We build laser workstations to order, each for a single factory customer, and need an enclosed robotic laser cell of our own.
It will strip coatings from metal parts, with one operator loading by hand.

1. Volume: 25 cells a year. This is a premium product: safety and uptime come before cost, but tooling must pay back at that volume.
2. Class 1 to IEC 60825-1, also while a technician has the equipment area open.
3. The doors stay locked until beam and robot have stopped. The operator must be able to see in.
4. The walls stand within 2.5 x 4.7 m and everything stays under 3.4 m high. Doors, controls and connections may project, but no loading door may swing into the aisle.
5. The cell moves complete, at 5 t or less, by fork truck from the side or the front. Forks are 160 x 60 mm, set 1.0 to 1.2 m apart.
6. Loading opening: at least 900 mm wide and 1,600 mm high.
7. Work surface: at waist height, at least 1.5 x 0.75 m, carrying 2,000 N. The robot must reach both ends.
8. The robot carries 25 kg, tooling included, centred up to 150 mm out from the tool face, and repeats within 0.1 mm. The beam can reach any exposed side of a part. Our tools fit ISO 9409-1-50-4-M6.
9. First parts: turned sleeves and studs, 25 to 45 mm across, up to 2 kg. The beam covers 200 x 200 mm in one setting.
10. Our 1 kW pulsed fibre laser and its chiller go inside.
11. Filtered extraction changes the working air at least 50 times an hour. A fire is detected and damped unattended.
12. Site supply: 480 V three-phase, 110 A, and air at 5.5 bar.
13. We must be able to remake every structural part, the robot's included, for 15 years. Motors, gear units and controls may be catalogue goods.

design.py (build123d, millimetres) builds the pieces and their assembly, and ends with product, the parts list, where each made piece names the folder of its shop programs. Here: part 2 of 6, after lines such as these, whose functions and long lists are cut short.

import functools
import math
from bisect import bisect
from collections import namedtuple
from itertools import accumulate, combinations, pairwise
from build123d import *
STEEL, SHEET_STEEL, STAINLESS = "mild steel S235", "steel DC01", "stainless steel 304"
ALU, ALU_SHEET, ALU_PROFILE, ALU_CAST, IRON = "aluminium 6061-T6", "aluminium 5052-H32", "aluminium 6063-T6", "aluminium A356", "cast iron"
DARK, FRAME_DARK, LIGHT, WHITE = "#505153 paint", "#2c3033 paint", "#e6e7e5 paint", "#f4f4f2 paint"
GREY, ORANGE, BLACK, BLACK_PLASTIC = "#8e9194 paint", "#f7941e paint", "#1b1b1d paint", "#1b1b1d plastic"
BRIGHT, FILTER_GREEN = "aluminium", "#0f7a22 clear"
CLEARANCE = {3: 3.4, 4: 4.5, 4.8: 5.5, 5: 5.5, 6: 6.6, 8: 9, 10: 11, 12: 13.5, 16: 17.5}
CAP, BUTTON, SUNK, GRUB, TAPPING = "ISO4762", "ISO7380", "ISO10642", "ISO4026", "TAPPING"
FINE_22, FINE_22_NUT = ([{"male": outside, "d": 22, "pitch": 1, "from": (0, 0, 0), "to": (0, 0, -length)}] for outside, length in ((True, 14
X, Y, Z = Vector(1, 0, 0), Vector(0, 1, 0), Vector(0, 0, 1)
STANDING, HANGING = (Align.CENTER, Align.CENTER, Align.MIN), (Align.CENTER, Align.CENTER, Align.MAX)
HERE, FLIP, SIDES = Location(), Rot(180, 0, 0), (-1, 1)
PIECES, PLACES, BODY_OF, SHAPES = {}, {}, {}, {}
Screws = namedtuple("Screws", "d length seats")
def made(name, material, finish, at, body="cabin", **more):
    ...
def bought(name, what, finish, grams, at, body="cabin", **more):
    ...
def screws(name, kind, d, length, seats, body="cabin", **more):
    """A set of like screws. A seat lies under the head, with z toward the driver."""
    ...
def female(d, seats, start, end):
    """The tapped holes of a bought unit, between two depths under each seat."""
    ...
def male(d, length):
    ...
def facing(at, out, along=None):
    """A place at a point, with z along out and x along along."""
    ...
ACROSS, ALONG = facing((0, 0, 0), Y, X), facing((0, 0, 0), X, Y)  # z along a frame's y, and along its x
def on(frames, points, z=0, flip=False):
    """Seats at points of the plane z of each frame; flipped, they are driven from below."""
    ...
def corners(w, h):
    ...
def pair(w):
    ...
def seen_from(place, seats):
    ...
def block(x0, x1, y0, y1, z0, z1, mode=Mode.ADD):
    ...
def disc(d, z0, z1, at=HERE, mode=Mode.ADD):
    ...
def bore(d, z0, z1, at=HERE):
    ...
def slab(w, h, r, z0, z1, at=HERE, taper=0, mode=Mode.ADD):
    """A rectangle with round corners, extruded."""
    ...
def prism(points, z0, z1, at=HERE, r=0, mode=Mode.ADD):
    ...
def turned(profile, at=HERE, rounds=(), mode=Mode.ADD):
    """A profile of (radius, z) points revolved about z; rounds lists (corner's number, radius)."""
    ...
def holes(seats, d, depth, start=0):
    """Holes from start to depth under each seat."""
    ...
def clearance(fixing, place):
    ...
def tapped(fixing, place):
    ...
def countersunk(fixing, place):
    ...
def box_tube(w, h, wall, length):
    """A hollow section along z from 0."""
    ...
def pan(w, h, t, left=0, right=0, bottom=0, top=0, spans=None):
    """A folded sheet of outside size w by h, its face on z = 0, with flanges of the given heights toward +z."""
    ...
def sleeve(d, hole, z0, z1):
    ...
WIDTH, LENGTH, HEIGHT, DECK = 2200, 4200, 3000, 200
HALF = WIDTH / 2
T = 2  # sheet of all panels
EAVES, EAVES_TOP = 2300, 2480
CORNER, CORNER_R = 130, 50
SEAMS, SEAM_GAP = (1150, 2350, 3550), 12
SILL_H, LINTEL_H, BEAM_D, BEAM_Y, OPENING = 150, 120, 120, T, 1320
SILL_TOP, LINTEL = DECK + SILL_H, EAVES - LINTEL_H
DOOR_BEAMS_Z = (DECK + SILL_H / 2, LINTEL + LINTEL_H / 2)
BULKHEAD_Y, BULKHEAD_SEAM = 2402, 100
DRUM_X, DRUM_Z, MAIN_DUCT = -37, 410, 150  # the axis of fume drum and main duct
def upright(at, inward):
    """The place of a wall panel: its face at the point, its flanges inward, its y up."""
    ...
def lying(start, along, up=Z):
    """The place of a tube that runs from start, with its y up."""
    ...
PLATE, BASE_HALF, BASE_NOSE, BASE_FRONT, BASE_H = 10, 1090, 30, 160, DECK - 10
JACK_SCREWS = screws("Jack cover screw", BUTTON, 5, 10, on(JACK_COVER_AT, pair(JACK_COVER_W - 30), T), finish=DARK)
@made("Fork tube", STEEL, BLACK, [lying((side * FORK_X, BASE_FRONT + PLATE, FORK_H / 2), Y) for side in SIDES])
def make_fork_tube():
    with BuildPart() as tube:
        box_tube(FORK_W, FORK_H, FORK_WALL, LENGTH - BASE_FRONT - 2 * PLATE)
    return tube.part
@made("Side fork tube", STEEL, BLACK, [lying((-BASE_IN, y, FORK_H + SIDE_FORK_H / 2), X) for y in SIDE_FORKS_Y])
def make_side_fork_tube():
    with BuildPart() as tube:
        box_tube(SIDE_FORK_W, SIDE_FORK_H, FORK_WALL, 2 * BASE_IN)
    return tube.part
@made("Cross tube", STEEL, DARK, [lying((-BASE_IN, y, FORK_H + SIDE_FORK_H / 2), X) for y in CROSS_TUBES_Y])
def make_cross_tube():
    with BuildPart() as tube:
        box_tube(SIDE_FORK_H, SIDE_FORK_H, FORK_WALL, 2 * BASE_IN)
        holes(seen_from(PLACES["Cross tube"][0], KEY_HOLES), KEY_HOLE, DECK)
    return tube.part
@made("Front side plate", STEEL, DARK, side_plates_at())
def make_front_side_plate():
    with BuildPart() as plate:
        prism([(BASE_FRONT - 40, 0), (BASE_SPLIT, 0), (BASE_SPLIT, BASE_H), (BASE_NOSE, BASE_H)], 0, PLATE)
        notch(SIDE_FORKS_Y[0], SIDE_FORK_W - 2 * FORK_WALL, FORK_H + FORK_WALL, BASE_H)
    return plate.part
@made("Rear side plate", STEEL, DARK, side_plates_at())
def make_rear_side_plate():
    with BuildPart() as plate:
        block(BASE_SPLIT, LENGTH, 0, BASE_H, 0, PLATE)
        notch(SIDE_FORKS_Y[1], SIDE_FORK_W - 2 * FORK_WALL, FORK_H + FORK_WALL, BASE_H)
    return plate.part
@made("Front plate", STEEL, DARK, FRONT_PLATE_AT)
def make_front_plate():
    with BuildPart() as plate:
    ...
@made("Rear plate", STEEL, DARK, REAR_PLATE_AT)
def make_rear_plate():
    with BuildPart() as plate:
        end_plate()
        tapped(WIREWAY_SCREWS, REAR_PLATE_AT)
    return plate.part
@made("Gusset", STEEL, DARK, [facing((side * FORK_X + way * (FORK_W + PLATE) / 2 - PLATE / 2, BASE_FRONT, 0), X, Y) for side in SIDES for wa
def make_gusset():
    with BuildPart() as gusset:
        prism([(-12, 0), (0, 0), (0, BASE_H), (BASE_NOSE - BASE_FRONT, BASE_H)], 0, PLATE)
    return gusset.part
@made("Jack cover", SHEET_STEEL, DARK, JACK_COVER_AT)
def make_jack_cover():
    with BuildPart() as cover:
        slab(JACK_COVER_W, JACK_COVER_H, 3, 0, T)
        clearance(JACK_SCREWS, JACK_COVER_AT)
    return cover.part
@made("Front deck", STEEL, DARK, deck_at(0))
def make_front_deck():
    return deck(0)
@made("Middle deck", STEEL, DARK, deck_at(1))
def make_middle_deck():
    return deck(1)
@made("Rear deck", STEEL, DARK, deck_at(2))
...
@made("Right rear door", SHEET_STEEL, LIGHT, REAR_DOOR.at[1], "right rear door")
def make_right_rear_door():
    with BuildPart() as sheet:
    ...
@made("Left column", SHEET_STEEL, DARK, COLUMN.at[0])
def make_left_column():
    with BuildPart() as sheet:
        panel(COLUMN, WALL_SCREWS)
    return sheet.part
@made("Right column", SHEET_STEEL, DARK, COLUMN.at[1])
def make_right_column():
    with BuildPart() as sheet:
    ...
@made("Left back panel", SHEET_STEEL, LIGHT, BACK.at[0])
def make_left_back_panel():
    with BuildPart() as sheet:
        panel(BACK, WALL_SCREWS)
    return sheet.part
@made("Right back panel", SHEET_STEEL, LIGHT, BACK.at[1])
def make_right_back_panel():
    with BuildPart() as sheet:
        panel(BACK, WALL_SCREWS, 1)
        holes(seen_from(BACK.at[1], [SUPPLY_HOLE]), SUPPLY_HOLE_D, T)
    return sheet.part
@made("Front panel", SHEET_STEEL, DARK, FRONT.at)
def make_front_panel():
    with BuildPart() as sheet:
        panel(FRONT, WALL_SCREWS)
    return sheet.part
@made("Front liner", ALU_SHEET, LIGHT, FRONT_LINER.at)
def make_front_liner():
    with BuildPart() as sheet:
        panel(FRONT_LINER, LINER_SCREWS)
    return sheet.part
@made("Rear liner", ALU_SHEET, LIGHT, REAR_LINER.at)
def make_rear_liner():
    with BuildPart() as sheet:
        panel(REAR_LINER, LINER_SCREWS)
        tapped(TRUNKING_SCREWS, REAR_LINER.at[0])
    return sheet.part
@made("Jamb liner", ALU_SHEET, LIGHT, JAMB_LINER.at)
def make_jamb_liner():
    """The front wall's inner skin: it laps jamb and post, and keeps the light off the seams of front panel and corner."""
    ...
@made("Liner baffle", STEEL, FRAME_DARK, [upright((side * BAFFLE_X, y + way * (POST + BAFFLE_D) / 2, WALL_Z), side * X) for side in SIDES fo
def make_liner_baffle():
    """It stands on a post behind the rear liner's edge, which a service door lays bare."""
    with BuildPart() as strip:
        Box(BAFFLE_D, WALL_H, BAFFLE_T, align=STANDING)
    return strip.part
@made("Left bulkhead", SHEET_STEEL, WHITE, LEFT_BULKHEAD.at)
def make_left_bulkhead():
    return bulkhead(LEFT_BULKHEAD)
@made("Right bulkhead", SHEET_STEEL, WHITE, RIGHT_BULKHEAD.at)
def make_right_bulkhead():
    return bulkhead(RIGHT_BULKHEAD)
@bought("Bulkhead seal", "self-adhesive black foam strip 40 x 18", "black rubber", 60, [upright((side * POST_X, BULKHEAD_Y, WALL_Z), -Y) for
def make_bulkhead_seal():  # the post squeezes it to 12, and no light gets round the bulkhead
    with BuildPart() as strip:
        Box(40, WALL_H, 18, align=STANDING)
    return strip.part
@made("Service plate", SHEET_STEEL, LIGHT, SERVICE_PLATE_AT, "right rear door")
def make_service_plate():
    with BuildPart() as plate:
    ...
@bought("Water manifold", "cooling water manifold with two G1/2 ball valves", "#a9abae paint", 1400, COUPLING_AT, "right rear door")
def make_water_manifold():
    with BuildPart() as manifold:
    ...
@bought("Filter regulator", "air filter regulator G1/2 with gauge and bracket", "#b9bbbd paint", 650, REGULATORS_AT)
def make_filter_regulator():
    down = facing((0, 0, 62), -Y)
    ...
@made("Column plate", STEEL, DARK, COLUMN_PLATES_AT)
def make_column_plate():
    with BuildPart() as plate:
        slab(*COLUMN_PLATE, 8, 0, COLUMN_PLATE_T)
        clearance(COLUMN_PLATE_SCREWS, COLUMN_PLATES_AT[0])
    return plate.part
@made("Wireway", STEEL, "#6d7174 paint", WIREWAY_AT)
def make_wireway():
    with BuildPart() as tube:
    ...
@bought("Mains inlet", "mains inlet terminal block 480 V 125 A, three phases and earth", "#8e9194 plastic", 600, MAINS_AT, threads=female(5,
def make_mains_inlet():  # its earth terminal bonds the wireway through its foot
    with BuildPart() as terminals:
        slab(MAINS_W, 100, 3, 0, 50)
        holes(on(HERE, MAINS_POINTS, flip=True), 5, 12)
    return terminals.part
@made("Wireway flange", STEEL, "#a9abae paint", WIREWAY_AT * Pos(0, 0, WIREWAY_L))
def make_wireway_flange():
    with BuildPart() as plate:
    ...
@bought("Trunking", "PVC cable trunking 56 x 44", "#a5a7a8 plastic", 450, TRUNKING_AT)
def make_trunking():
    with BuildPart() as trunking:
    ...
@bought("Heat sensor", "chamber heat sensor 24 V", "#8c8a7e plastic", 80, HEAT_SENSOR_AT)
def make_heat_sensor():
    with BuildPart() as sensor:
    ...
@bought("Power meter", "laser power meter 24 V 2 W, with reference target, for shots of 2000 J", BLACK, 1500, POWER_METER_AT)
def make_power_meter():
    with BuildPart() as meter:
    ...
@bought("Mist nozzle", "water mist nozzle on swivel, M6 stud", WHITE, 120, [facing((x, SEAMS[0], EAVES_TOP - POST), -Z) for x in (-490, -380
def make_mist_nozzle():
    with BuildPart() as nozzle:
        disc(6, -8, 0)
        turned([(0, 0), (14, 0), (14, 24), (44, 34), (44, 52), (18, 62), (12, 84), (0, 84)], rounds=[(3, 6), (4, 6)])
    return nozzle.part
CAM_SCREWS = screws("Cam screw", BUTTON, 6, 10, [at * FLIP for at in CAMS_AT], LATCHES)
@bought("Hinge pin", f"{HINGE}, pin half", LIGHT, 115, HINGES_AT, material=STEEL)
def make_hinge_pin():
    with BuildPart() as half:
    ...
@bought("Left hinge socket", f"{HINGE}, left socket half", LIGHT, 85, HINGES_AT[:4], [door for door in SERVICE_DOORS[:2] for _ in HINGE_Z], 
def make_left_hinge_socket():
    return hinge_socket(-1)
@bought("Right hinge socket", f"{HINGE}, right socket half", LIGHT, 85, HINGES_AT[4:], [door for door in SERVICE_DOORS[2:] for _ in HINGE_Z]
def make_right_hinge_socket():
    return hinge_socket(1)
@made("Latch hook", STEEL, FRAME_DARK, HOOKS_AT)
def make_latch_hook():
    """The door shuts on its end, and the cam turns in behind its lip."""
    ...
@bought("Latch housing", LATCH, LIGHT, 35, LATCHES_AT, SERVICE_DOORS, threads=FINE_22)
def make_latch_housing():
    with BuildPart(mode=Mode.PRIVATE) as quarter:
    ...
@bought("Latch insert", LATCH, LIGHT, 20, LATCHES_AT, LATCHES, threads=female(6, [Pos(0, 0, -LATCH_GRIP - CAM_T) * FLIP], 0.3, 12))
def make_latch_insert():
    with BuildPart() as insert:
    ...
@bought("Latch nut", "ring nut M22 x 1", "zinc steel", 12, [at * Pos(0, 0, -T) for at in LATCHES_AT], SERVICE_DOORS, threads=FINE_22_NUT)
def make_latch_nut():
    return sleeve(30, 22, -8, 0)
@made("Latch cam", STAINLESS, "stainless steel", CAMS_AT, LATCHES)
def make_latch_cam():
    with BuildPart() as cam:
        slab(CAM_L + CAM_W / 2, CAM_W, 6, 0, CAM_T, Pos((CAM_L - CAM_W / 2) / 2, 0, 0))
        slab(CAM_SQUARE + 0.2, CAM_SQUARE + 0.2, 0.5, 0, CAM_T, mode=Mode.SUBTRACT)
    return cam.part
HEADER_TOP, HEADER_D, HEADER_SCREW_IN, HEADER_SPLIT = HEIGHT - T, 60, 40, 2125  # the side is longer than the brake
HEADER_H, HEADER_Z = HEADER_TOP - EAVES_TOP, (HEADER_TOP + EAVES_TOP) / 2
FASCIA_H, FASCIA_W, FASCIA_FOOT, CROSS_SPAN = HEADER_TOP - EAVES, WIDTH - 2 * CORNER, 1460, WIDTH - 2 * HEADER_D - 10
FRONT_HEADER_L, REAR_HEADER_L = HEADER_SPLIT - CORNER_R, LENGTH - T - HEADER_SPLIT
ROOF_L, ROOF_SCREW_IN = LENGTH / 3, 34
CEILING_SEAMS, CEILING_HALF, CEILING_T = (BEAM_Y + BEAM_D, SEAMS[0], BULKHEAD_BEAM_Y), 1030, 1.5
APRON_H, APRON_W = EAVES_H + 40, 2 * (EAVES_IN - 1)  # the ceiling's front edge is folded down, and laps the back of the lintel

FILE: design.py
TRIM_FROM, TRIM_T = CORNER + 2, HALF - EAVES_OUT
TRIM_L = (SEAMS[2] - TRIM_FROM) / 2  # the light band over the left wall is longer than the laser's table
EXHAUST_Y, EXHAUST_D = 3050, 200
CEILING_GLANDS, CEILING_GLAND_D = {"front": (560, 260), "mist": (-435, 1020)}, 50

CORNERS_AT = [Pos(side * HALF, 0, DECK) for side in SIDES]
FASCIA_AT = upright((0, 0, EAVES + FASCIA_H / 2), Y)
FRONT_HEADERS_AT = [upright((side * HALF, CORNER_R + FRONT_HEADER_L / 2, HEADER_Z), -side * X) for side in SIDES]
REAR_HEADERS_AT = [upright((side * HALF, HEADER_SPLIT + REAR_HEADER_L / 2, HEADER_Z), -side * X) for side in SIDES]
BACK_HEADER_AT = upright((0, LENGTH, HEADER_Z), -Y)
TRIMS_AT = [upright((-EAVES_OUT, TRIM_FROM + (k + 0.5) * TRIM_L, EAVES_Z), -X) for k in range(2)]
ROOFS_AT = [Pos(0, (k + 0.5) * ROOF_L, HEIGHT) * FLIP for k in range(3)]
CEILINGS_AT = [Pos(0, (y0 + y1) / 2, EAVES_TOP) for y0, y1 in zip(CEILING_SEAMS, CEILING_SEAMS[1:])]
FRONT_CEILING_AT = CEILINGS_AT[0] * Pos(0, 0, CEILING_T) * FLIP


def header_seats(places, h, pitch):
    return [at * facing((x, T - h / 2, HEADER_SCREW_IN), Y, Z) for at in places for x in (-pitch, 0, pitch)]


CORNER_SCREWS = screws("Corner screw", BUTTON, 6, 10, [facing((side * (SILL_HALF - 35), 0, z), -Y) for side in SIDES for z in DOOR_BEAMS_Z])
HEADER_SCREWS = screws("Header screw", BUTTON, 6, 10, header_seats(FRONT_HEADERS_AT + REAR_HEADERS_AT + [BACK_HEADER_AT], HEADER_H, 850) + header_seats([FASCIA_AT], FASCIA_H, 680))
TRIM_SCREWS = screws("Trim screw", SUNK, 4, 10, on(TRIMS_AT, [(x, 0) for x in (-780, 0, 780)], TRIM_T), finish=LIGHT)
CEILING_SCREWS = screws("Ceiling screw", BUTTON, 6, 10, on(CEILINGS_AT, corners(2 * CEILING_HALF - 50, 760), CEILING_T))
ROOF_SCREWS = screws("Roof screw", TAPPING, 4.8, 9.5, [Pos(side * (HALF - ROOF_SCREW_IN), y, HEIGHT) for side in SIDES for y in [(k + way) * ROOF_L for k in range(3) for way in (0.15, 0.85)]]
                     + [Pos(x, y, HEIGHT) for x in (-500, 500) for y in (ROOF_SCREW_IN, LENGTH - ROOF_SCREW_IN)])


def round_corner(plane, length, legs):
    """The cabin's round corner on a plane whose x and y run inward from the corner, with a leg along each."""
    with BuildSketch(plane) as section:
        with Locations((CORNER_R, CORNER_R)):
            Circle(CORNER_R)
            Circle(CORNER_R - T, mode=Mode.SUBTRACT)
        Rectangle(CORNER_R, CORNER_R, align=Align.MIN, mode=Mode.INTERSECT)
        for start, size in zip(((CORNER_R, 0), (0, CORNER_R)), ((legs[0], T), (T, legs[1]))):
            if all(size):
                with Locations(start):
                    Rectangle(*size, align=Align.MIN)
    extrude(section.sketch, length / 2, both=True)


def corner_post(k):
    high = EAVES_TOP - DECK
    with BuildPart() as sheet:
        round_corner(Plane((0, 0, high / 2), x_dir=-SIDES[k] * X, z_dir=-SIDES[k] * Z), high, [CORNER - CORNER_R] * 2)
        clearance(CORNER_SCREWS, CORNERS_AT[k])
    return sheet.part


@made("Left corner", SHEET_STEEL, LIGHT, CORNERS_AT[0])
def make_left_corner():
    return corner_post(0)


@made("Right corner", SHEET_STEEL, LIGHT, CORNERS_AT[1])
def make_right_corner():
    return corner_post(1)


@made("Eaves trim", ALU_SHEET, LIGHT, TRIMS_AT)
def make_eaves_trim():
    with BuildPart() as strip:
        Box(TRIM_L - 1, EAVES_H - 2, TRIM_T, align=STANDING)
        countersunk(TRIM_SCREWS, TRIMS_AT[0])
    return strip.part


def header(at, w, h=HEADER_H, spans=None):
    pan(w, h, T, bottom=HEADER_D, top=HEADER_D, spans=spans)
    clearance(HEADER_SCREWS, at)
    tapped(ROOF_SCREWS, at)


def front_header(k):
    side = SIDES[k]
    with BuildPart() as sheet:
        header(FRONT_HEADERS_AT[k], FRONT_HEADER_L, spans={"top": FRONT_HEADER_L - 20, "bottom": FRONT_HEADER_L - 20})
        round_corner(Plane((side * (FRONT_HEADER_L / 2 + CORNER_R), 0, 0), x_dir=-side * X, z_dir=side * Y), HEADER_H - 4 * T, (0, CORNER - CORNER_R))
    return sheet.part


@made("Left header", SHEET_STEEL, DARK, FRONT_HEADERS_AT[0])
def make_left_header():
    return front_header(0)


@made("Right header", SHEET_STEEL, DARK, FRONT_HEADERS_AT[1])
def make_right_header():
    return front_header(1)


@made("Rear header", SHEET_STEEL, DARK, REAR_HEADERS_AT)
def make_rear_header():
    with BuildPart() as sheet:
        header(REAR_HEADERS_AT[0], REAR_HEADER_L)
        tapped(ROOF_SCREWS, REAR_HEADERS_AT[1])
    return sheet.part


@made("Back header", SHEET_STEEL, DARK, BACK_HEADER_AT)
def make_back_header():
    with BuildPart() as sheet:
        header(BACK_HEADER_AT, WIDTH, spans={"top": CROSS_SPAN, "bottom": CROSS_SPAN})
    return sheet.part


@made("Fascia", SHEET_STEEL, DARK, FASCIA_AT)
def make_fascia():
    with BuildPart() as sheet:
        header(FASCIA_AT, FASCIA_W, FASCIA_H, {"bottom": FASCIA_FOOT})
        clearance(LAMP_SCREWS, FASCIA_AT)
        clearance(WALL_JOINT_SCREWS, FASCIA_AT)
        holes(seen_from(FASCIA_AT, [STACK_AT, BEACON_AT]), 11, T)
        holes(seen_from(FASCIA_AT, [WALL_JOINT_AT * facing((0, 0, 0), -Y)]), CONSOLE_CABLE_HOLE, T)
    return sheet.part


def roof(k):
    pan(WIDTH, ROOF_L, T, bottom=PANEL_D * (k < 2), top=PANEL_D * (k > 0), spans={"top": CROSS_SPAN, "bottom": CROSS_SPAN})
    clearance(ROOF_SCREWS, ROOFS_AT[k])


@made("Front roof", SHEET_STEEL, DARK, ROOFS_AT[0])
def make_front_roof():
    with BuildPart() as sheet:
        roof(0)
        fillet(sheet.edges().filter_by(Axis.Z).group_by(Axis.Y)[-1], CORNER_R)
    return sheet.part


@made("Middle roof", SHEET_STEEL, DARK, ROOFS_AT[1])
def make_middle_roof():
    with BuildPart() as sheet:
        roof(1)
    return sheet.part


@made("Rear roof", SHEET_STEEL, DARK, ROOFS_AT[2])
def make_rear_roof():
    with BuildPart() as sheet:
        roof(2)
        holes(seen_from(ROOFS_AT[2], [Pos(DRUM_X, EXHAUST_Y, HEIGHT)]), EXHAUST_D + 2, T)
    return sheet.part


def ceiling(k, at, apron=0):
    with BuildPart() as sheet:
        pan(2 * CEILING_HALF, CEILING_SEAMS[k + 1] - CEILING_SEAMS[k], CEILING_T, top=apron, spans={"top": APRON_W})
        clearance(CEILING_SCREWS, at)
        holes(seen_from(at, on(HERE, CEILING_GLANDS.values(), EAVES_TOP + CEILING_T)), CEILING_GLAND_D, CEILING_T)
    return sheet.part


@made("Front ceiling", SHEET_STEEL, GREY, FRONT_CEILING_AT)
def make_front_ceiling():
    return ceiling(0, FRONT_CEILING_AT, APRON_H)


@made("Rear ceiling", SHEET_STEEL, GREY, CEILINGS_AT[1])
def make_rear_ceiling():
    return ceiling(1, CEILINGS_AT[1])


# Grommets, each on the face of its sheet: hole, sheet and places. The membrane that closes round the cables is left open
GROMMETS = {
    "Supply grommet": (SUPPLY_HOLE_D, T, [SUPPLY_HOLE]),
    "Air grommet": (AIR_HOLE_D, T, AIR_HOLES),
    "Ceiling grommet": (CEILING_GLAND_D, CEILING_T, on(HERE, CEILING_GLANDS.values(), EAVES_TOP + CEILING_T)),
    **{f"Bulkhead grommet {hole}": (hole, T, [facing((x, BULKHEAD_Y + T, z), Y) for x, z, d in GLANDS.values() if d == hole]) for *_, hole in GLANDS.values()},
}


def grommet(hole, sheet, wall=2.5):
    inner, neck, lip, high = hole / 2 - wall, hole / 2, hole / 2 + 1.5, 2.5
    with BuildPart() as ring:
        turned([(inner, high), (lip, high), (lip, 0), (neck, 0), (neck, -sheet), (neck + 1, -sheet), (neck - 1, -sheet - high), (inner, -sheet - high)])
    return ring.part


for label, (size, thickness, places) in GROMMETS.items():
    bought(label, f"black membrane grommet for a hole of {size} in sheet of {thickness}", "black rubber", round(size / 8), places, material="rubber EPDM")(functools.partial(grommet, size, thickness))


@bought("Duct grommet", f"pipe grommet for a duct of {MAIN_DUCT} in a hole of {DUCT_HOLE_D}", "black rubber", 30, DUCT_HOLE, material="rubber EPDM")
def make_duct_grommet():  # 2% under the duct's size, which squeezes it by 23%
    return grommet(DUCT_HOLE_D, T, 6.5)


# ---------------------------------------------------------------- stack light and beacon

STACK_AT, BEACON_AT = upright((0, 0, 2400), -Y), upright((300, 0, 2392), -Y)
STACK_D, STACK_OUT, STACK_FOOT, TIER = 48, 45, 52, 65
BEACON_D, BEACON_OUT, BEACON_FOOT, BEACON_H = 100, 66, 76, 92
LAMP_POINTS = [(0, -18), (0, 18)]
LAMP_SCREWS = screws("Lamp screw", BUTTON, 4, 10, on([STACK_AT, BEACON_AT], LAMP_POINTS, -T, flip=True))
STACK_LIGHT, BEACON = "four-tier LED stack light 24 V 6 W on wall foot", "amber LED beacon 24 V 5 W on wall foot"


def lamp_foot(d, out, top):
    with BuildPart() as foot:
        slab(44, 62, 12, 0, out)
        turned([(0, -30), (0.3 * d, -30), (0.3 * d, 0), (d / 2, 15), (d / 2, top), (0, top)], facing((0, 0, out), Y))
        holes(on(HERE, LAMP_POINTS, flip=True), 4, 12)
    return foot.part


@bought("Stack light foot", STACK_LIGHT, BLACK_PLASTIC, 150, STACK_AT, threads=female(4, on(HERE, LAMP_POINTS, flip=True), 0, 12))
def make_stack_light_foot():
    return lamp_foot(STACK_D, STACK_OUT, STACK_FOOT)


def make_tier():
    with BuildPart() as tier:
        disc(STACK_D, 0, TIER)
        chamfer(tier.edges().filter_by(GeomType.CIRCLE), 2)
    return tier.part


for number, (colour, shade) in enumerate({"Blue": "#1f3fb5", "Green": "#14601c", "Amber": "#7a5312", "Red": "#5a1016"}.items()):
    bought(f"{colour} tier", STACK_LIGHT, f"{shade} plastic", 50, STACK_AT * facing((0, STACK_FOOT + number * TIER, STACK_OUT), Y))(make_tier)


@bought("Beacon foot", BEACON, BLACK_PLASTIC, 300, BEACON_AT, threads=female(4, on(HERE, LAMP_POINTS, flip=True), 0, 12))
def make_beacon_foot():
    return lamp_foot(BEACON_D, BEACON_OUT, BEACON_FOOT)


@bought("Beacon dome", BEACON, "#f2621f plastic", 100, BEACON_AT * facing((0, BEACON_FOOT, BEACON_OUT), Y))
def make_beacon_dome():
    with BuildPart() as dome:
        turned([(0, 0), (BEACON_D / 2 - 2, 0), (BEACON_D / 2 - 5, BEACON_H), (0, BEACON_H)], rounds=[(2, 38)])
    return dome.part


# ================================================================ the sliding doors
# A leaf's x runs from its leading edge outward; the right leaf is the left one turned upside down.

DOOR_W, DOOR_H, DOOR_D, DOOR_Y, DOOR_Z, DOOR_OPEN = 720, 2050, 70, -75, 1260, 545
SEAL_T, SEAL_SHUT, SEAL_W = 8, 6, 14  # on each leading edge: free, with the doors shut, and across
DOOR_TRAVEL = DOOR_OPEN - SEAL_SHUT
DOOR_X, DOORS = DOOR_OPEN + DOOR_W / 2, ["left door", "right door"]
WINDOW_W, WINDOW_H, WINDOW_X, WINDOW_CLIP = 456, 976, -8, (226, 122)
PANE_T, PANE_LAP, PANE_PLAY, TAPE_T, SEAT_W, SKIN_T = 6, 14, 1.4, 2, 24, 3  # foam tape fills the play, and lets a pane grow by 30 K
HANDLE_D, HANDLE_CHORD, HANDLE_RISE, HANDLE_X, HANDLE_PITCH = 30, 690, 62, 48 - DOOR_W / 2, 654
RAIL_Z, TRACK_PITCH = (319, 2230), 40
RAIL_L, LOWER_RAIL_L, RAIL_H, RAIL_NECK, RAIL_HEAD, RAIL_HEAD_T, MIDDLE_H, MIDDLE_T, MIDDLE_GAP = 710, 550, 14, 22, 30, 6, 86, 25, 5
RAIL_END, CARRIER, CARRIER_WALL, CARRIER_IN = 715, 40, 5, 10
SLIDE = "telescopic ball slide 86 x 35, stroke 545, synchronised by a rack set"  # its balls and racks are left out
# Two strikers on the lower carrier meet the buffers of a stop on the sill; the lock's bolt enters a keeper under the upper carrier
STRIKER_W, STRIKER_H, STRIKER_Y, BUFFER, STOP_T, STOP_BOLTS_Y = 48, 76, -48, 20, 20, (24, 94)
STOP_W, STOP_X = DOOR_W - 2 * (CARRIER_IN + STRIKER_W) - DOOR_TRAVEL - 2 * BUFFER, DOOR_X - DOOR_TRAVEL / 2
LOCK_X, LOCK_Y, BOLT_DOWN, BOLT_OUT, BOLT_D, BOLT_STROKE, KEEPER_W = 610, BEAM_Y + 50, 45, 89, 12, 20, 60
BAFFLE_Z, HANDLE_PAD_T = (345, 2164), 4  # the light baffle's ends stay 3 clear of the moving slides
LOCK, BOLTS = "guard lock 24 V 6 W: a motor actuator with 12 mm bolt, holding 2 kN, escape release, keeper sensor and two safe outputs", ["left bolt", "right bolt"]

DOORS_AT = [facing((side * DOOR_X, DOOR_Y, DOOR_Z), Y, side * X) for side in SIDES]
GLAZING_AT = [at * Pos(WINDOW_X, 0, T) for at in DOORS_AT]
HANDLES_AT = [at * Pos(HANDLE_X, 0, 0) * FLIP for at in DOORS_AT]
WALL_RAIL_HOLES, LOWER_RAIL_HOLES, DOOR_RAIL_HOLES = (-300, -150, 0, 150, 300), (-225, -75, 75, 225), (-300, -100, 100, 300)
LOWER_RAILS_AT = [upright((side * (RAIL_END - LOWER_RAIL_L / 2), BEAM_Y, RAIL_Z[0]), -Y) for side in SIDES]
UPPER_RAILS_AT = [upright((side * (RAIL_END - RAIL_L / 2), BEAM_Y, RAIL_Z[1]), -Y) for side in SIDES]
MIDDLES_AT = [upright((side * (DOOR_X - DOOR_OPEN / 2), BEAM_Y - MIDDLE_GAP, z - TRACK_PITCH / 2), -Y) for side in SIDES for z in RAIL_Z]
DOOR_RAILS_AT = [upright((side * DOOR_X, DOOR_Y + T + CARRIER, z - TRACK_PITCH), Y) for side in SIDES for z in RAIL_Z]
MIDDLES = [f"{side} {level} slide" for side in ("left", "right") for level in ("lower", "upper")]
BOTH_TWICE = [door for door in DOORS for _ in range(2)]
CARRIERS_Z = [z - TRACK_PITCH for z in RAIL_Z]
STOPS_AT = [Pos(side * STOP_X, 0, SILL_TOP) for side in SIDES]
BUFFERS_AT = [at * facing((way * STOP_W / 2, STRIKER_Y, STOP_T / 2), way * X) for at in STOPS_AT for way in SIDES]
STRIKERS_AT = [upright((side * DOOR_X + way * ((DOOR_W - STRIKER_W) / 2 - CARRIER_IN), STRIKER_Y + PLATE / 2, CARRIERS_Z[0] + CARRIER / 2), -Y) for side in SIDES for way in SIDES]
LOCKS_AT = [facing((side * LOCK_X, LOCK_Y, LINTEL), -Z, X) for side in SIDES]
KEEPERS_AT = [upright((side * (LOCK_X + DOOR_TRAVEL), STRIKER_Y + PLATE / 2, LINTEL - BOLT_DOWN), -Y) for side in SIDES]
HANDLE_PADS_AT = on(DOORS_AT, [(HANDLE_X, side * HANDLE_PITCH / 2) for side in SIDES], T)


def rail_seats(places, offsets):
    """All holes of a wall rail but the outermost, which the open leaf hides."""
    return [at * Pos(side * x, 0, RAIL_H) for side, at in zip(SIDES, places) for x in offsets[:-1]]


RAIL_SCREWS = screws("Rail screw", SUNK, 6, 20, rail_seats(LOWER_RAILS_AT, LOWER_RAIL_HOLES) + rail_seats(UPPER_RAILS_AT, WALL_RAIL_HOLES))
DOOR_RAIL_SCREWS = screws("Door rail screw", SUNK, 5, 20, on(DOOR_RAILS_AT, [(x, 0) for x in DOOR_RAIL_HOLES], RAIL_H), DOORS)
HANDLE_SCREWS = screws("Handle screw", CAP, 6, 16, [at * Pos(0, 0, HANDLE_PAD_T) for at in HANDLE_PADS_AT], DOORS)
STOP_SCREWS = screws("Stop screw", CAP, 6, 30, on(STOPS_AT, [(0, y) for y in STOP_BOLTS_Y], STOP_T))
LOCK_SCREWS = screws("Lock screw", CAP, 5, 12, on(LOCKS_AT, pair(72), 5))


def window_outline(more=0):
    w, h, (cx, cy) = WINDOW_W / 2 + more, WINDOW_H / 2 + more, WINDOW_CLIP
    return [(-w, -h), (w - cx, -h), (w, cy - h), (w, h), (-w, h)]


def side_window_outline(more=0):
    w, h = (v + more for v in SIDE_WINDOW[-1])
    return [(-w, -h), (w, -h), (w, h), (-w, h)]


SIDE_WINDOW_OUTLINE = side_window_outline()
SEAT_MIDDLE = PANE_LAP + SEAT_W / 2
SKIN_SCREWS = screws("Skin screw", BUTTON, 5, 8, on(GLAZING_AT, [(side * (WINDOW_W / 2 + SEAT_MIDDLE), y) for side in SIDES for y in (-460, 0, 460)], PANE_T + SKIN_T), DOORS)
SIDE_WINDOW_SCREWS = screws("Side window screw", BUTTON, 5, 8, on(SIDE_WINDOW_AT, [(math.copysign(abs(x) + SEAT_MIDDLE, x), 0.8 * y) for x, y in SIDE_WINDOW], PANE_T + SKIN_T), "left rear door")


@made("Door leaf", SHEET_STEEL, DARK, DOORS_AT, DOORS)
def make_door_leaf():
    with BuildPart() as leaf:
        pan(DOOR_W, DOOR_H, T, *[DOOR_D] * 4)
        prism(window_outline(), 0, T, Pos(WINDOW_X, 0, 0), r=4, mode=Mode.SUBTRACT)
        for way in SIDES:
            block(-DOOR_W / 2, T - DOOR_W / 2, way * 902, way * 1008, T + CARRIER - 2, DOOR_D, Mode.SUBTRACT)
        clearance(HANDLE_SCREWS, DOORS_AT[0])
    return leaf.part

@made("Door carrier", STEEL, DARK, [lying((side * DOOR_X - DOOR_W / 2 + CARRIER_IN, DOOR_Y + T + CARRIER / 2, z), X) for side in SIDES for z in CARRIERS_Z], BOTH_TWICE)
def make_door_carrier():
    with BuildPart() as tube:
        box_tube(CARRIER, CARRIER, CARRIER_WALL, DOOR_W - 2 * CARRIER_IN)
        tapped(DOOR_RAIL_SCREWS, PLACES["Door carrier"][0])
    return tube.part


def window_seat(outline, fixing, at):
    with BuildPart() as seat:
        w, h = outline(PANE_LAP + SEAT_W)[-2]
        slab(2 * w, 2 * h, 6, 0, PANE_T)
        prism(outline(PANE_LAP + PANE_PLAY), 0, PANE_T, r=6, mode=Mode.SUBTRACT)
        tapped(fixing, at)
    return seat.part


def pane(outline):
    with BuildPart() as glazing:
        prism(outline(PANE_LAP), 0, PANE_T, r=5)
    return glazing.part


def glazing_tape(outline):
    with BuildPart() as tape:
        prism(outline(PANE_LAP + PANE_PLAY), 0, PANE_T, r=6)
        prism(outline(PANE_LAP + PANE_PLAY - TAPE_T), 0, PANE_T, r=4.4, mode=Mode.SUBTRACT)
    return tape.part


TAPE = f"self-adhesive black foam glazing tape {PANE_T} x {TAPE_T}"
bought("Door pane tape", TAPE, "black rubber", 5, GLAZING_AT, DOORS, material="foam")(lambda: glazing_tape(window_outline))
bought("Side pane tape", TAPE, "black rubber", 3, SIDE_WINDOW_AT, "left rear door", material="foam")(lambda: glazing_tape(side_window_outline))


@made("Window seat", STEEL, DARK, GLAZING_AT, DOORS)
def make_window_seat():
    return window_seat(window_outline, SKIN_SCREWS, GLAZING_AT[0])


@made("Door pane", "acrylic", FILTER_GREEN, GLAZING_AT, DOORS)
def make_door_pane():
    return pane(window_outline)


@made("Door skin", ALU_SHEET, DARK, [at * Pos(0, 0, PANE_T) for at in GLAZING_AT], DOORS)
def make_door_skin():
    with BuildPart() as skin:
        slab(610, 1680, 8, 0, SKIN_T, Pos(30, 0, 0))
        prism(window_outline(), 0, SKIN_T, r=4, mode=Mode.SUBTRACT)
        clearance(SKIN_SCREWS, PLACES["Door skin"][0])
    return skin.part


@made("Side window seat", STEEL, LIGHT, SIDE_WINDOW_AT, "left rear door")
def make_side_window_seat():
    return window_seat(side_window_outline, SIDE_WINDOW_SCREWS, SIDE_WINDOW_AT)


@made("Side pane", "acrylic", FILTER_GREEN, SIDE_WINDOW_AT, "left rear door")
def make_side_pane():
    return pane(side_window_outline)


@made("Side window frame", ALU_SHEET, LIGHT, SIDE_WINDOW_AT * Pos(0, 0, PANE_T), "left rear door")
def make_side_window_frame():
    with BuildPart() as frame:
        prism(side_window_outline(PANE_LAP + SEAT_W), 0, SKIN_T, r=6)
        prism(SIDE_WINDOW_OUTLINE, 0, SKIN_T, r=4, mode=Mode.SUBTRACT)
        clearance(SIDE_WINDOW_SCREWS, PLACES["Side window frame"][0])
    return frame.part


def bow_radius(chord, rise):
    return round((chord**2 / 4 + rise**2) / (2 * rise))


def bow(d, chord, rise):
    """A round bar bowed over a chord along y, its ends cut flat on z = 0."""
    r = bow_radius(chord, rise)
    half = math.degrees(math.asin(chord / 2 / r))
    pivot = Axis((0, 0, rise - r), X)
    with BuildSketch(Plane(Pos(0, 0, rise - r) * Rot(-half, 0, 0) * facing((0, 0, r), Y, X))) as bar:
        Circle(d / 2)
    revolve(bar.sketch, pivot, 2 * half)
    block(-d, d, -chord, chord, -d, 0, Mode.SUBTRACT)


@made("Door handle", "aluminium 6061-T4", ORANGE, HANDLES_AT, DOORS)
def make_door_handle():
    with BuildPart() as handle:
        bow(HANDLE_D, HANDLE_CHORD, HANDLE_RISE)
        tapped(HANDLE_SCREWS, HANDLES_AT[0])
    return handle.part


def rail(length, offsets, size=6):
    with BuildPart() as bar:
        Box(length, RAIL_NECK, RAIL_H, align=STANDING)
        block(-length / 2, length / 2, -RAIL_HEAD / 2, RAIL_HEAD / 2, RAIL_H - RAIL_HEAD_T, RAIL_H)
        countersunk(Screws(size, RAIL_H, on(HERE, [(x, 0) for x in offsets], RAIL_H)), HERE)
    return bar.part


@bought("Lower wall rail", SLIDE, "#efedea paint", 1000, LOWER_RAILS_AT)
def make_lower_wall_rail():
    return rail(LOWER_RAIL_L, LOWER_RAIL_HOLES)


@bought("Upper wall rail", SLIDE, "#efedea paint", 1300, UPPER_RAILS_AT)
def make_upper_wall_rail():
    return rail(RAIL_L, WALL_RAIL_HOLES)


@bought("Door rail", SLIDE, "#efedea paint", 1300, DOOR_RAILS_AT, BOTH_TWICE)
def make_door_rail():
    return rail(RAIL_L, DOOR_RAIL_HOLES, DOOR_RAIL_SCREWS.d)


@bought("Slide middle", SLIDE, "#efedea paint", 4200, MIDDLES_AT, MIDDLES)
def make_slide_middle():
    play, deep = 0.05, RAIL_H - MIDDLE_GAP
    with BuildPart() as middle:
        Box(RAIL_L, MIDDLE_H, MIDDLE_T, align=STANDING)
        for y, face, way in ((TRACK_PITCH / 2, 0, 1), (-TRACK_PITCH / 2, MIDDLE_T, -1)):
            block(-RAIL_L, RAIL_L, y - RAIL_NECK / 2 - play, y + RAIL_NECK / 2 + play, face, face + way * deep, Mode.SUBTRACT)
            block(-RAIL_L, RAIL_L, y - RAIL_HEAD / 2 - play, y + RAIL_HEAD / 2 + play, face + way * (deep - RAIL_HEAD_T - play), face + way * (deep + play), Mode.SUBTRACT)
        block(-RAIL_L, RAIL_L, -1.5, 1.5, MIDDLE_T - 2, MIDDLE_T, Mode.SUBTRACT)
        holes(on(HERE, [(side * x, TRACK_PITCH / 2) for side in SIDES for x in (120, 270)], MIDDLE_T), 19, MIDDLE_T)
        holes(on(HERE, [(side * x, -TRACK_PITCH / 2) for side in SIDES for x in (27.5, 172.5)], MIDDLE_T), 15, MIDDLE_T)
    return middle.part


@made("Handle pad", STEEL, DARK, HANDLE_PADS_AT, BOTH_TWICE)
def make_handle_pad():
    with BuildPart() as pad:
        slab(64, 90, 6, 0, HANDLE_PAD_T)
        bore(CLEARANCE[6], 0, HANDLE_PAD_T)
    return pad.part


@bought("Door seal", "self-adhesive hollow D seal 14 x 8, 10 N/m", "black rubber", 90, [at * facing((-DOOR_W / 2, 0, 28), -X, Z) for at in DOORS_AT], DOORS, material="rubber EPDM")
def make_door_seal():
    with BuildPart() as seal:
        Box(SEAL_W, DOOR_H - 4 * T, SEAL_T, align=STANDING)
        fillet(seal.edges().filter_by(Axis.Y).group_by(Axis.Z)[-1], 5)
    return seal.part


@made("Light baffle", STEEL, DARK, [upright((side * (SEAL_SHUT + DOOR_W - T - BAFFLE_GAP), BEAM_Y - BAFFLE_D / 2, sum(BAFFLE_Z) / 2), -side * X) for side in SIDES])
def make_light_baffle():
    """It stands on the jamb, inside the trailing flange of the shut leaf."""
    with BuildPart() as strip:
        Box(BAFFLE_D, BAFFLE_Z[1] - BAFFLE_Z[0], BAFFLE_T, align=STANDING)
    return strip.part


@made("Striker", STEEL, DARK, STRIKERS_AT, BOTH_TWICE)
def make_striker():
    with BuildPart() as plate:
        block(-STRIKER_W / 2, STRIKER_W / 2, 0, STRIKER_H, 0, PLATE)
    return plate.part


@made("Door stop", STEEL, DARK, STOPS_AT)
def make_door_stop():
    front, back = STRIKER_Y - BUFFER / 2, STOP_BOLTS_Y[1] + 12
    with BuildPart() as stop:
        slab(STOP_W, back - front, 3, 0, STOP_T, Pos(0, (front + back) / 2, 0))
        clearance(STOP_SCREWS, STOPS_AT[0])
        holes(seen_from(STOPS_AT[0], BUFFERS_AT[:1]), 6, STOP_W)
    return stop.part


@bought("Door buffer", "rubber buffer 20 x 20 with M6 x 10 stud", "black rubber", 12, BUFFERS_AT, threads=male(6, 10))
def make_door_buffer():
    with BuildPart() as buffer:
        disc(BUFFER, 0, BUFFER)
        disc(6, -10, 0)
    return buffer.part


@made("Keeper", STEEL, DARK, KEEPERS_AT, DOORS)
def make_keeper():
    with BuildPart() as keeper:
        block(-KEEPER_W / 2, KEEPER_W / 2, -22, CARRIERS_Z[1] - CARRIER / 2 - LINTEL + BOLT_DOWN, 0, PLATE)
        slab(BOLT_D + 1, BOLT_D + 8, 3, 0, PLATE, mode=Mode.SUBTRACT)
    return keeper.part


BOLT_WAY = facing((0, BOLT_OUT, BOLT_DOWN), Y, X)  # the bolt's tip, drawn in


@bought("Guard lock", LOCK, "#a9abae plastic", 600, LOCKS_AT)
def make_guard_lock():
    with BuildPart() as lock:
        slab(94, 60, 4, 0, 5)
        slab(48, 100, 4, 0, 70)
        disc(30, -50, 0, BOLT_WAY)
        bore(BOLT_D + 0.06, -80, 0, BOLT_WAY)
        bore(BOLT_D + 4.2, -80, BOLT_STROKE - 70, BOLT_WAY)
        for seat in seen_from(LOCKS_AT[0], LOCK_SCREWS.seats[:2]):
            slab(CLEARANCE[5] + 6, CLEARANCE[5], 2.7, -5, 0, seat, mode=Mode.SUBTRACT)  # it is set to the keeper, 3 either way
    return lock.part


@bought("Lock bolt", LOCK, "steel", 80, [at * BOLT_WAY for at in LOCKS_AT], BOLTS)
def make_lock_bolt():
    with BuildPart() as bolt:
        turned([(0, -80), (BOLT_D / 2 + 2, -80), (BOLT_D / 2 + 2, -70), (BOLT_D / 2, -70), (BOLT_D / 2, -5), (BOLT_D / 2 - 3, 0), (0, 0)])
    return bolt.part


# ================================================================ swing arm and console

SWING, SWING_REACH, CONSOLE_TURN, PIVOT_OUT = 32, 660, -40, 85
SWING_RANGE, CONSOLE_RANGE = (-55, 30), (-25, 75)
WALL_JOINT_Z, WALL_JOINT_TOP, SWING_Z, SWING_W, SWING_H, SWING_WALL = 2395, 2478, 2548, 60, 130, 5
SWIVEL_D, SWIVEL_PIN, SWIVEL_BORE, SWIVEL_PEG_R, SWIVEL_PEG, PLUG_L = 106, 56, 36, 41, 10, 60
ELBOW_BOTTOM, DROP, DROP_WALL, CONSOLE_CABLE_HOLE = 2462, 70, 5, 30
CONSOLE_W, CONSOLE_H, CONSOLE_D, CONSOLE_Z, CONSOLE_LEFT, CONSOLE_AHEAD, CONSOLE_PLATE_T = 600, 440, 135, 1518, 28, 80, 8
CONSOLE_TOP = CONSOLE_Z + CONSOLE_H / 2
BAR_W, BAR_T = 80, 8  # two bars, welded in from side to side, carry the shelf and the drop tube
MONITOR_W, MONITOR_H, MONITOR_X, SCREEN_W, SCREEN_H = 440, 356, -42, 346, 278  # 17 inches
BUTTON_X, BUTTON_HOLE = 250, 22.3
BUTTONS = {"Reset button": (68, "#f0f0ee"), "Mode switch": (2, "#2a2a2c"), "Start button": (-64, "#3f9d5c"), "Stop button": (-130, "#d8433a"), "Door button": (-180, "#8e9194")}
BRACKETS_X, BRACKET_T, SHELF_DROP, SHELF_T, SHELF_W, SHELF_D, SHELF_X, SHELF_OUT = (-150, 190), 20, 190, 4, 600, 230, -30, 265

WALL_JOINT_AT = Pos(PENDANT_X, 0, WALL_JOINT_Z)
SWING_AT = Pos(PENDANT_X, -PIVOT_OUT, SWING_Z) * Rot(0, 0, SWING - 90)
ELBOW_JOINT_AT = SWING_AT * Pos(SWING_REACH, 0, 0) * Rot(0, 0, 180)
DROP_AT = Pos(*tuple(ELBOW_JOINT_AT.position)[:2], 0) * Rot(0, 0, CONSOLE_TURN)
CONSOLE = DROP_AT * upright((-CONSOLE_LEFT, -CONSOLE_AHEAD, CONSOLE_Z), -Y)  # x to the right, y up, z toward the operator
CASE_AT, CONSOLE_BACK_AT = CONSOLE * Rot(0, 180, 0), CONSOLE * Pos(0, 0, -CONSOLE_D)
CONSOLE_PLATE_AT, DROP_TOP = DROP_AT * Pos(0, 0, CONSOLE_TOP), ELBOW_BOTTOM - 8
MONITOR_AT = CONSOLE * Pos(MONITOR_X, 0, 0)
BRACKETS_AT = [CONSOLE * facing((x + BRACKET_T / 2, -CONSOLE_H / 2, 0), -X, Z) for x in BRACKETS_X]
SHELF_AT = CONSOLE * facing((SHELF_X, -CONSOLE_H / 2 - SHELF_DROP + SHELF_T, SHELF_OUT), Y, X)
LEAD_HOLE, LEAD_HOLE_D = CONSOLE * facing((160, -CONSOLE_H / 2, -89), -Y, X), 19  # for the leads of keyboard and mouse, beside the right bracket
CONSOLE_PULLS = [CONSOLE * upright_side for upright_side in (facing((side * CONSOLE_W / 2, 10, -55), side * X, -side * Z) for side in SIDES)]
WALL_SWIVEL, ELBOW_SWIVEL = "support arm wall joint with friction brake and end stops", "support arm swivel elbow with friction brake and end stops"
MONITOR, MONITOR_POINTS = "17 inch panel-mount touch monitor 24 V 30 W", corners(MONITOR_W - 24, MONITOR_H - 60)
PLUG_POINTS = (SWIVEL_D / 2 + 18, SWIVEL_D / 2 + 44)

WALL_JOINT_SCREWS = screws("Wall joint screw", CAP, 8, 25, [WALL_JOINT_AT * facing((x, -12, z), -Y) for x, z in corners(140, 130)], finish=BLACK)
SWING_SCREWS = screws("Swing beam screw", BUTTON, 8, 20, on([SWING_AT, ELBOW_JOINT_AT], [(x, 0) for x in PLUG_POINTS], SWING_H / 2), "swing arm", finish=DARK)
DROP_SCREWS = screws("Drop tube screw", BUTTON, 8, 16, [DROP_AT * facing((0, DROP / 2, DROP_TOP - z), Y) for z in (16, 44)], "console", finish=DARK)
CONSOLE_SCREWS = screws("Console screw", CAP, 6, 16, on(CONSOLE_PLATE_AT, corners(190, 50), -T - BAR_T, flip=True), "console")
MONITOR_SCREWS = screws("Monitor screw", BUTTON, 4, 8, on(MONITOR_AT, MONITOR_POINTS, -T, flip=True), "console")
BRACKET_SCREWS = screws("Bracket screw", CAP, 6, 25, [CONSOLE * facing((x, T + BAR_T - CONSOLE_H / 2, z), Y) for x in BRACKETS_X for z in (-78, -100)], "console")
SHELF_SCREWS = screws("Shelf screw", SUNK, 5, 12, on(SHELF_AT, [(x - SHELF_X, y) for x in BRACKETS_X for y in (0, 85)]), "console")
BACK_SCREWS = screws("Console back screw", TAPPING, 4.8, 9.5, [CONSOLE * facing((side * CONSOLE_W / 2, y, 14 - CONSOLE_D), side * X) for side in SIDES for y in (-180, 180)], "console", finish=DARK)

PULL_POINTS, PULLS_AT = [(0, side * PULL_PITCH / 2) for side in SIDES], SIDE_PULLS + CONSOLE_PULLS
PULL_BODIES = SERVICE_DOORS + ["console"] * 2
PULL_SCREWS = screws("Pull screw", BUTTON, 5, 10, on(PULLS_AT, PULL_POINTS, -T, flip=True), PULL_BODIES)


@bought("Pull", "bow handle 150, M5", ORANGE, 90, PULLS_AT, PULL_BODIES, threads=female(5, on(HERE, PULL_POINTS, flip=True), 0, 10))
def make_pull():
    with BuildPart() as pull:
        bow(20, PULL_PITCH + 8, 34)
        for at in on(HERE, PULL_POINTS):
            disc(18, 0, 12, at)
        holes(on(HERE, PULL_POINTS, flip=True), 5, 10)
    return pull.part


def stop_track(z0, z1, travel):
    """The arc in which a swivel's peg runs, and which ends its travel."""
    with BuildSketch(Plane.XY.offset(z0)) as track:
        with BuildLine() as path:
            CenterArc((0, 0), SWIVEL_PEG_R, travel[0], travel[1] - travel[0])
        SlotArc(path.wire(), SWIVEL_PEG + 0.1)
    extrude(track.sketch, z1 - z0, mode=Mode.SUBTRACT)


def swivel_head(z0, z1):
    """A round head with the plug on which the swing beam is screwed."""
    disc(SWIVEL_D, z0, z1)
    slab(SWING_W, SWING_H, 2 * SWING_WALL, 0, SWIVEL_D / 2, ALONG)
    slab(SWING_W - 2 * SWING_WALL - 0.4, SWING_H - 2 * SWING_WALL, SWING_WALL + 1, 0, SWIVEL_D / 2 + PLUG_L, ALONG)
    holes(on(HERE, [(x, 0) for x in PLUG_POINTS], SWING_H / 2), 8, 24)
    bore(SWIVEL_BORE, 0, SWIVEL_D / 2 + PLUG_L, Pos(0, 0, 15) * ALONG)


PLUG_THREADS = female(8, on(HERE, [(x, 0) for x in PLUG_POINTS], SWING_H / 2), SWING_WALL, 24)


@bought("Wall joint", WALL_SWIVEL, BLACK, 3800, WALL_JOINT_AT)
def make_wall_joint():
    top, pivot = WALL_JOINT_TOP - WALL_JOINT_Z, Pos(0, -PIVOT_OUT, 0) * Rot(0, 0, SWING - 90)
    with BuildPart() as joint:
        slab(200, 176, 6, 0, 12, facing((0, 0, 0), -Y, X))
        block(-42, 42, -PIVOT_OUT, -12, -76, top)
        disc(SWIVEL_D, -76, top, pivot)
        bore(SWIVEL_PIN + 0.06, -60, top, pivot)
        bore(SWIVEL_PIN + 10.2, top - 60.05, top - 49.95, pivot)
        holes([facing((0, 0, 0), Y)], CONSOLE_CABLE_HOLE, PIVOT_OUT)
        with BuildPart(mode=Mode.PRIVATE) as blank:
            disc(SWIVEL_D, top - 11, top)
            stop_track(top - 11, top, SWING_RANGE)
        disc(SWIVEL_D, top - 11, top, pivot, Mode.SUBTRACT)
        add(pivot * blank.part)
        bore(SWIVEL_PIN + 0.06, 0, top, pivot)
        clearance(WALL_JOINT_SCREWS, WALL_JOINT_AT)
    return joint.part


@bought("Wall swivel", WALL_SWIVEL, DARK, 2600, SWING_AT, "swing arm", threads=PLUG_THREADS)
def make_wall_swivel():
    bottom = WALL_JOINT_TOP - SWING_Z
    with BuildPart() as swivel:
        swivel_head(bottom, SWING_H / 2 + 3)
        disc(SWIVEL_PIN, bottom - 64, bottom)
        disc(SWIVEL_PIN + 10, bottom - 60, bottom - 50)
        disc(SWIVEL_PEG, bottom - 10, bottom, Pos(SWIVEL_PEG_R, 0, 0))
        bore(SWIVEL_BORE, bottom - 64, 33)
    return swivel.part


@made("Swing beam", ALU_PROFILE, DARK, SWING_AT * ALONG * Pos(0, 0, SWIVEL_D / 2), "swing arm")
def make_swing_beam():
    with BuildPart() as beam:
        box_tube(SWING_W, SWING_H, SWING_WALL, SWING_REACH - SWIVEL_D)
        clearance(SWING_SCREWS, PLACES["Swing beam"][0])
    return beam.part


@bought("Elbow joint", ELBOW_SWIVEL, GREY, 2400, ELBOW_JOINT_AT, "swing arm", threads=PLUG_THREADS)
def make_elbow_joint():
    bottom, peg = ELBOW_BOTTOM - SWING_Z, CONSOLE_TURN - SWING - 90
    with BuildPart() as joint:
        swivel_head(bottom, SWING_H / 2 + 3)
        bore(SWIVEL_PIN + 0.06, bottom, 33)
        bore(SWIVEL_PIN + 10.2, bottom + 49.95, bottom + 60.05)
        stop_track(bottom, bottom + 11, [peg + angle for angle in CONSOLE_RANGE])
    return joint.part


@bought("Elbow swivel", ELBOW_SWIVEL, DARK, 1200, DROP_AT * Pos(0, 0, ELBOW_BOTTOM), "console", threads=female(8, seen_from(DROP_AT * Pos(0, 0, ELBOW_BOTTOM), DROP_SCREWS.seats), DROP_WALL, DROP / 2 - SWIVEL_BORE / 2))
def make_elbow_swivel():
    shoulder = DROP_TOP - ELBOW_BOTTOM
    with BuildPart() as swivel:
        disc(SWIVEL_D - 6, shoulder, -0.05)
        disc(SWIVEL_PIN, -1, 64)
        disc(SWIVEL_PIN + 10, 50, 60)
        disc(SWIVEL_PEG, -1, 10, Pos(SWIVEL_PEG_R, 0, 0))
        slab(DROP - 2 * DROP_WALL - 0.4, DROP - 2 * DROP_WALL, DROP_WALL + 1, shoulder - PLUG_L, shoulder)
        bore(SWIVEL_BORE, shoulder - PLUG_L, 64)
        tapped(DROP_SCREWS, PLACES["Elbow swivel"][0])
    return swivel.part


@made("Drop tube", ALU_PROFILE, DARK, CONSOLE_PLATE_AT * Pos(0, 0, CONSOLE_PLATE_T), "console")
def make_drop_tube():
    with BuildPart() as tube:
        box_tube(DROP, DROP, DROP_WALL, DROP_TOP - CONSOLE_TOP - CONSOLE_PLATE_T)
        clearance(DROP_SCREWS, PLACES["Drop tube"][0])
    return tube.part


@made("Console plate", ALU, DARK, CONSOLE_PLATE_AT, "console")
def make_console_plate():
    with BuildPart() as plate:
        slab(230, 96, 10, 0, CONSOLE_PLATE_T)
        bore(SWIVEL_BORE, 0, CONSOLE_PLATE_T)
        tapped(CONSOLE_SCREWS, CONSOLE_PLATE_AT)
    return plate.part


EMERGENCY_AT = CONSOLE * Pos(BUTTON_X, 138, 0)
BUTTONS_AT = [CONSOLE * Pos(BUTTON_X, y, 0) for y, _ in BUTTONS.values()]


@made("Console case", SHEET_STEEL, "#636467 paint", CASE_AT, "console")
def make_console_case():
    with BuildPart() as case:
        pan(CONSOLE_W, CONSOLE_H, T, *[CONSOLE_D] * 4)
        slab(MONITOR_W - 48, MONITOR_H - 32, 4, -T, 0, CASE_AT.inverse() * MONITOR_AT, mode=Mode.SUBTRACT)
        holes(seen_from(CASE_AT, [EMERGENCY_AT, *BUTTONS_AT]), BUTTON_HOLE, T)
        holes(seen_from(CASE_AT, [CONSOLE_PLATE_AT]), SWIVEL_BORE, T)
        holes(seen_from(CASE_AT, [LEAD_HOLE]), LEAD_HOLE_D, T)
        for fixing in (CONSOLE_SCREWS, MONITOR_SCREWS, BRACKET_SCREWS, BACK_SCREWS, PULL_SCREWS):
            clearance(fixing, CASE_AT)
    return case.part


BARS_AT = [CONSOLE * facing((0, side * (CONSOLE_H / 2 - T), -CONSOLE_AHEAD), -side * Y, X) for side in SIDES]


def console_bar(at, fixing, way, d):
    with BuildPart() as bar:
        Box(CONSOLE_W - 2 * T - 0.4, BAR_W, BAR_T, align=STANDING)
        clearance(fixing, at)
        holes(seen_from(at, [way]), d, T + BAR_T)
    return bar.part


@made("Console floor bar", STEEL, DARK, BARS_AT[0], "console")
def make_console_floor_bar():
    return console_bar(BARS_AT[0], BRACKET_SCREWS, LEAD_HOLE, LEAD_HOLE_D + 7)


@made("Console roof bar", STEEL, DARK, BARS_AT[1], "console")
def make_console_roof_bar():
    return console_bar(BARS_AT[1], CONSOLE_SCREWS, CONSOLE_PLATE_AT, SWIVEL_BORE)


@bought("Console grommet", f"rubber grommet for a hole of {LEAD_HOLE_D} in sheet of {T}", "black rubber", 3, LEAD_HOLE, "console", material="rubber EPDM")
def make_console_grommet():
    return grommet(LEAD_HOLE_D, T)


@made("Console back", SHEET_STEEL, DARK, CONSOLE_BACK_AT, "console")
def make_console_back():
    with BuildPart() as back:
        pan(CONSOLE_W - 2 * T, CONSOLE_H - 2 * T - 1, T, 24, 24, spans=dict.fromkeys(("left", "right"), CONSOLE_H - 40))
        tapped(BACK_SCREWS, CONSOLE_BACK_AT)
    return back.part


@bought("Monitor", MONITOR, "#7b7a80 paint", 3800, MONITOR_AT, "console", threads=female(4, on(HERE, MONITOR_POINTS, flip=True), 0, 8))
def make_monitor():
    with BuildPart() as monitor:
        slab(MONITOR_W, MONITOR_H, 6, 0, 10)
        slab(MONITOR_W - 50, MONITOR_H - 34, 5, -55, 0)
        block(-SCREEN_W / 2, SCREEN_W / 2, -SCREEN_H / 2, SCREEN_H / 2, 8, 10, Mode.SUBTRACT)
        slab(SCREEN_W + 10, SCREEN_H + 10, 2, 5, 8, mode=Mode.SUBTRACT)
        holes(on(HERE, MONITOR_POINTS, flip=True), 4, 8)
    return monitor.part


@bought("Monitor glass", MONITOR, "#b4eef5 plastic", 400, MONITOR_AT * Pos(0, 0, 5), "console")
def make_monitor_glass():
    with BuildPart() as glass:
        slab(SCREEN_W + 10, SCREEN_H + 10, 2, 0, 3)
    return glass.part

def button(collar, head, high):
    with BuildPart() as unit:
        turned([(0, -45), (10, -45), (10, -14), (11, -14), (11, 0), (collar / 2, 0), (collar / 2, 6), (head / 2, 6), (head / 2, high), (0, high)], rounds=[(8, 3)])
    return unit.part


for (label, (_, shade)), at in zip(BUTTONS.items(), BUTTONS_AT):
    bought(label, f"22 mm {label.lower()} 24 V 2 A", f"{shade} plastic", 40, at, "console", threads=FINE_22)(lambda: button(29, 23, 12))

EMERGENCY = "22 mm emergency stop button, two NC contacts 24 V 2 A"


@bought("Emergency collar", EMERGENCY, "#e8c81c plastic", 60, EMERGENCY_AT, "console", threads=FINE_22)
def make_emergency_collar():
    return button(44, 30, 20)


@bought("Emergency mushroom", EMERGENCY, "#e0303a plastic", 15, EMERGENCY_AT * Pos(0, 0, 20), "console")
def make_emergency_mushroom():
    with BuildPart() as mushroom:
        turned([(0, 0), (11, 0), (11, 6), (21, 9), (21, 22), (0, 24)], rounds=[(4, 6)])
    return mushroom.part


@bought("Button nut", "ring nut M22 x 1", BLACK_PLASTIC, 4, [at * Pos(0, 0, -T) for at in (EMERGENCY_AT, *BUTTONS_AT)], "console", threads=FINE_22_NUT)
def make_button_nut():
    return sleeve(30, 22, -8, 0)


@made("Shelf bracket", ALU, "#9a9b9d paint", BRACKETS_AT, "console")
def make_shelf_bracket():
    back, front, tip, tail = -114, -64, SHELF_OUT + 60, 22
    with BuildPart() as bracket:
        with BuildSketch() as outline:
            Polygon((back, 0), (back, -SHELF_DROP - 30), (tip, -SHELF_DROP - tail), (tip, -SHELF_DROP), (front, -SHELF_DROP), (front, 0), align=None)
            fillet(outline.vertices().sort_by_distance((back, -SHELF_DROP - 30, 0))[0], 195)
            fillet(outline.vertices().sort_by_distance((front, -SHELF_DROP, 0))[0], 160)
        extrude(amount=BRACKET_T)
        tapped(BRACKET_SCREWS, BRACKETS_AT[0])
        tapped(SHELF_SCREWS, BRACKETS_AT[0])
    return bracket.part


@made("Shelf", ALU_SHEET, LIGHT, SHELF_AT * FLIP, "console")
def make_shelf():
    with BuildPart() as shelf:
        pan(SHELF_W, SHELF_D, SHELF_T, 26, 26, top=26)
        countersunk(SHELF_SCREWS, SHELF_AT * FLIP)
    return shelf.part


@bought("Keyboard", "industrial USB keyboard", "#3a3a3c plastic", 700, SHELF_AT * Pos(-75, -10, 0), "console")
def make_keyboard():
    with BuildPart() as keyboard:
        slab(420, 160, 8, 0, 20)
        for row in range(5):
            slab(396, 22, 3, 20, 26, Pos(0, 27 * (row - 2), 0))
    return keyboard.part


@bought("Mouse", "USB mouse", "#58595b plastic", 90, SHELF_AT * Pos(215, 0, 0), "console")
def make_mouse():
    with BuildPart() as mouse:
        slab(62, 110, 28, 0, 34)
        fillet(mouse.edges().group_by(Axis.Z)[-1], 22)
    return mouse.part


# ================================================================ downdraft table and ducts

TABLE_TOP, TABLE_HALF, TABLE_Y, TABLE_D, LEG, GRATE_T = 835, 880, 650, 900, 60, 20
TABLE_RAIL_Z, TABLE_RAIL_H, SLOTTED_H, SLOT_Z, SLOT = 595, 40, 120, 80, 8
TABLE_FRAME, LEG_WALL, TOP_BEAM_WALL, SADDLE_T, SPACER_D = TABLE_RAIL_Z + TABLE_RAIL_H, 4, 3, 3, 30
GRATE_Z, LEG_X, LEG_Y = TABLE_TOP - GRATE_T, TABLE_HALF - LEG / 2, (TABLE_D - LEG) / 2
PLENUM_W, PLENUM_D = 2 * TABLE_HALF - 30, 700
DUST_BOX_AT, DUST_BOX = Pos(-440, 650, 475), (360, 300)
HATCH_AT, HATCH = DUST_BOX_AT * FLIP, (280, 220)
DRUM_FRONT, DRUM_L, FUME_DRUM_D, DUCT_T = 260, 360, 300, 1.5
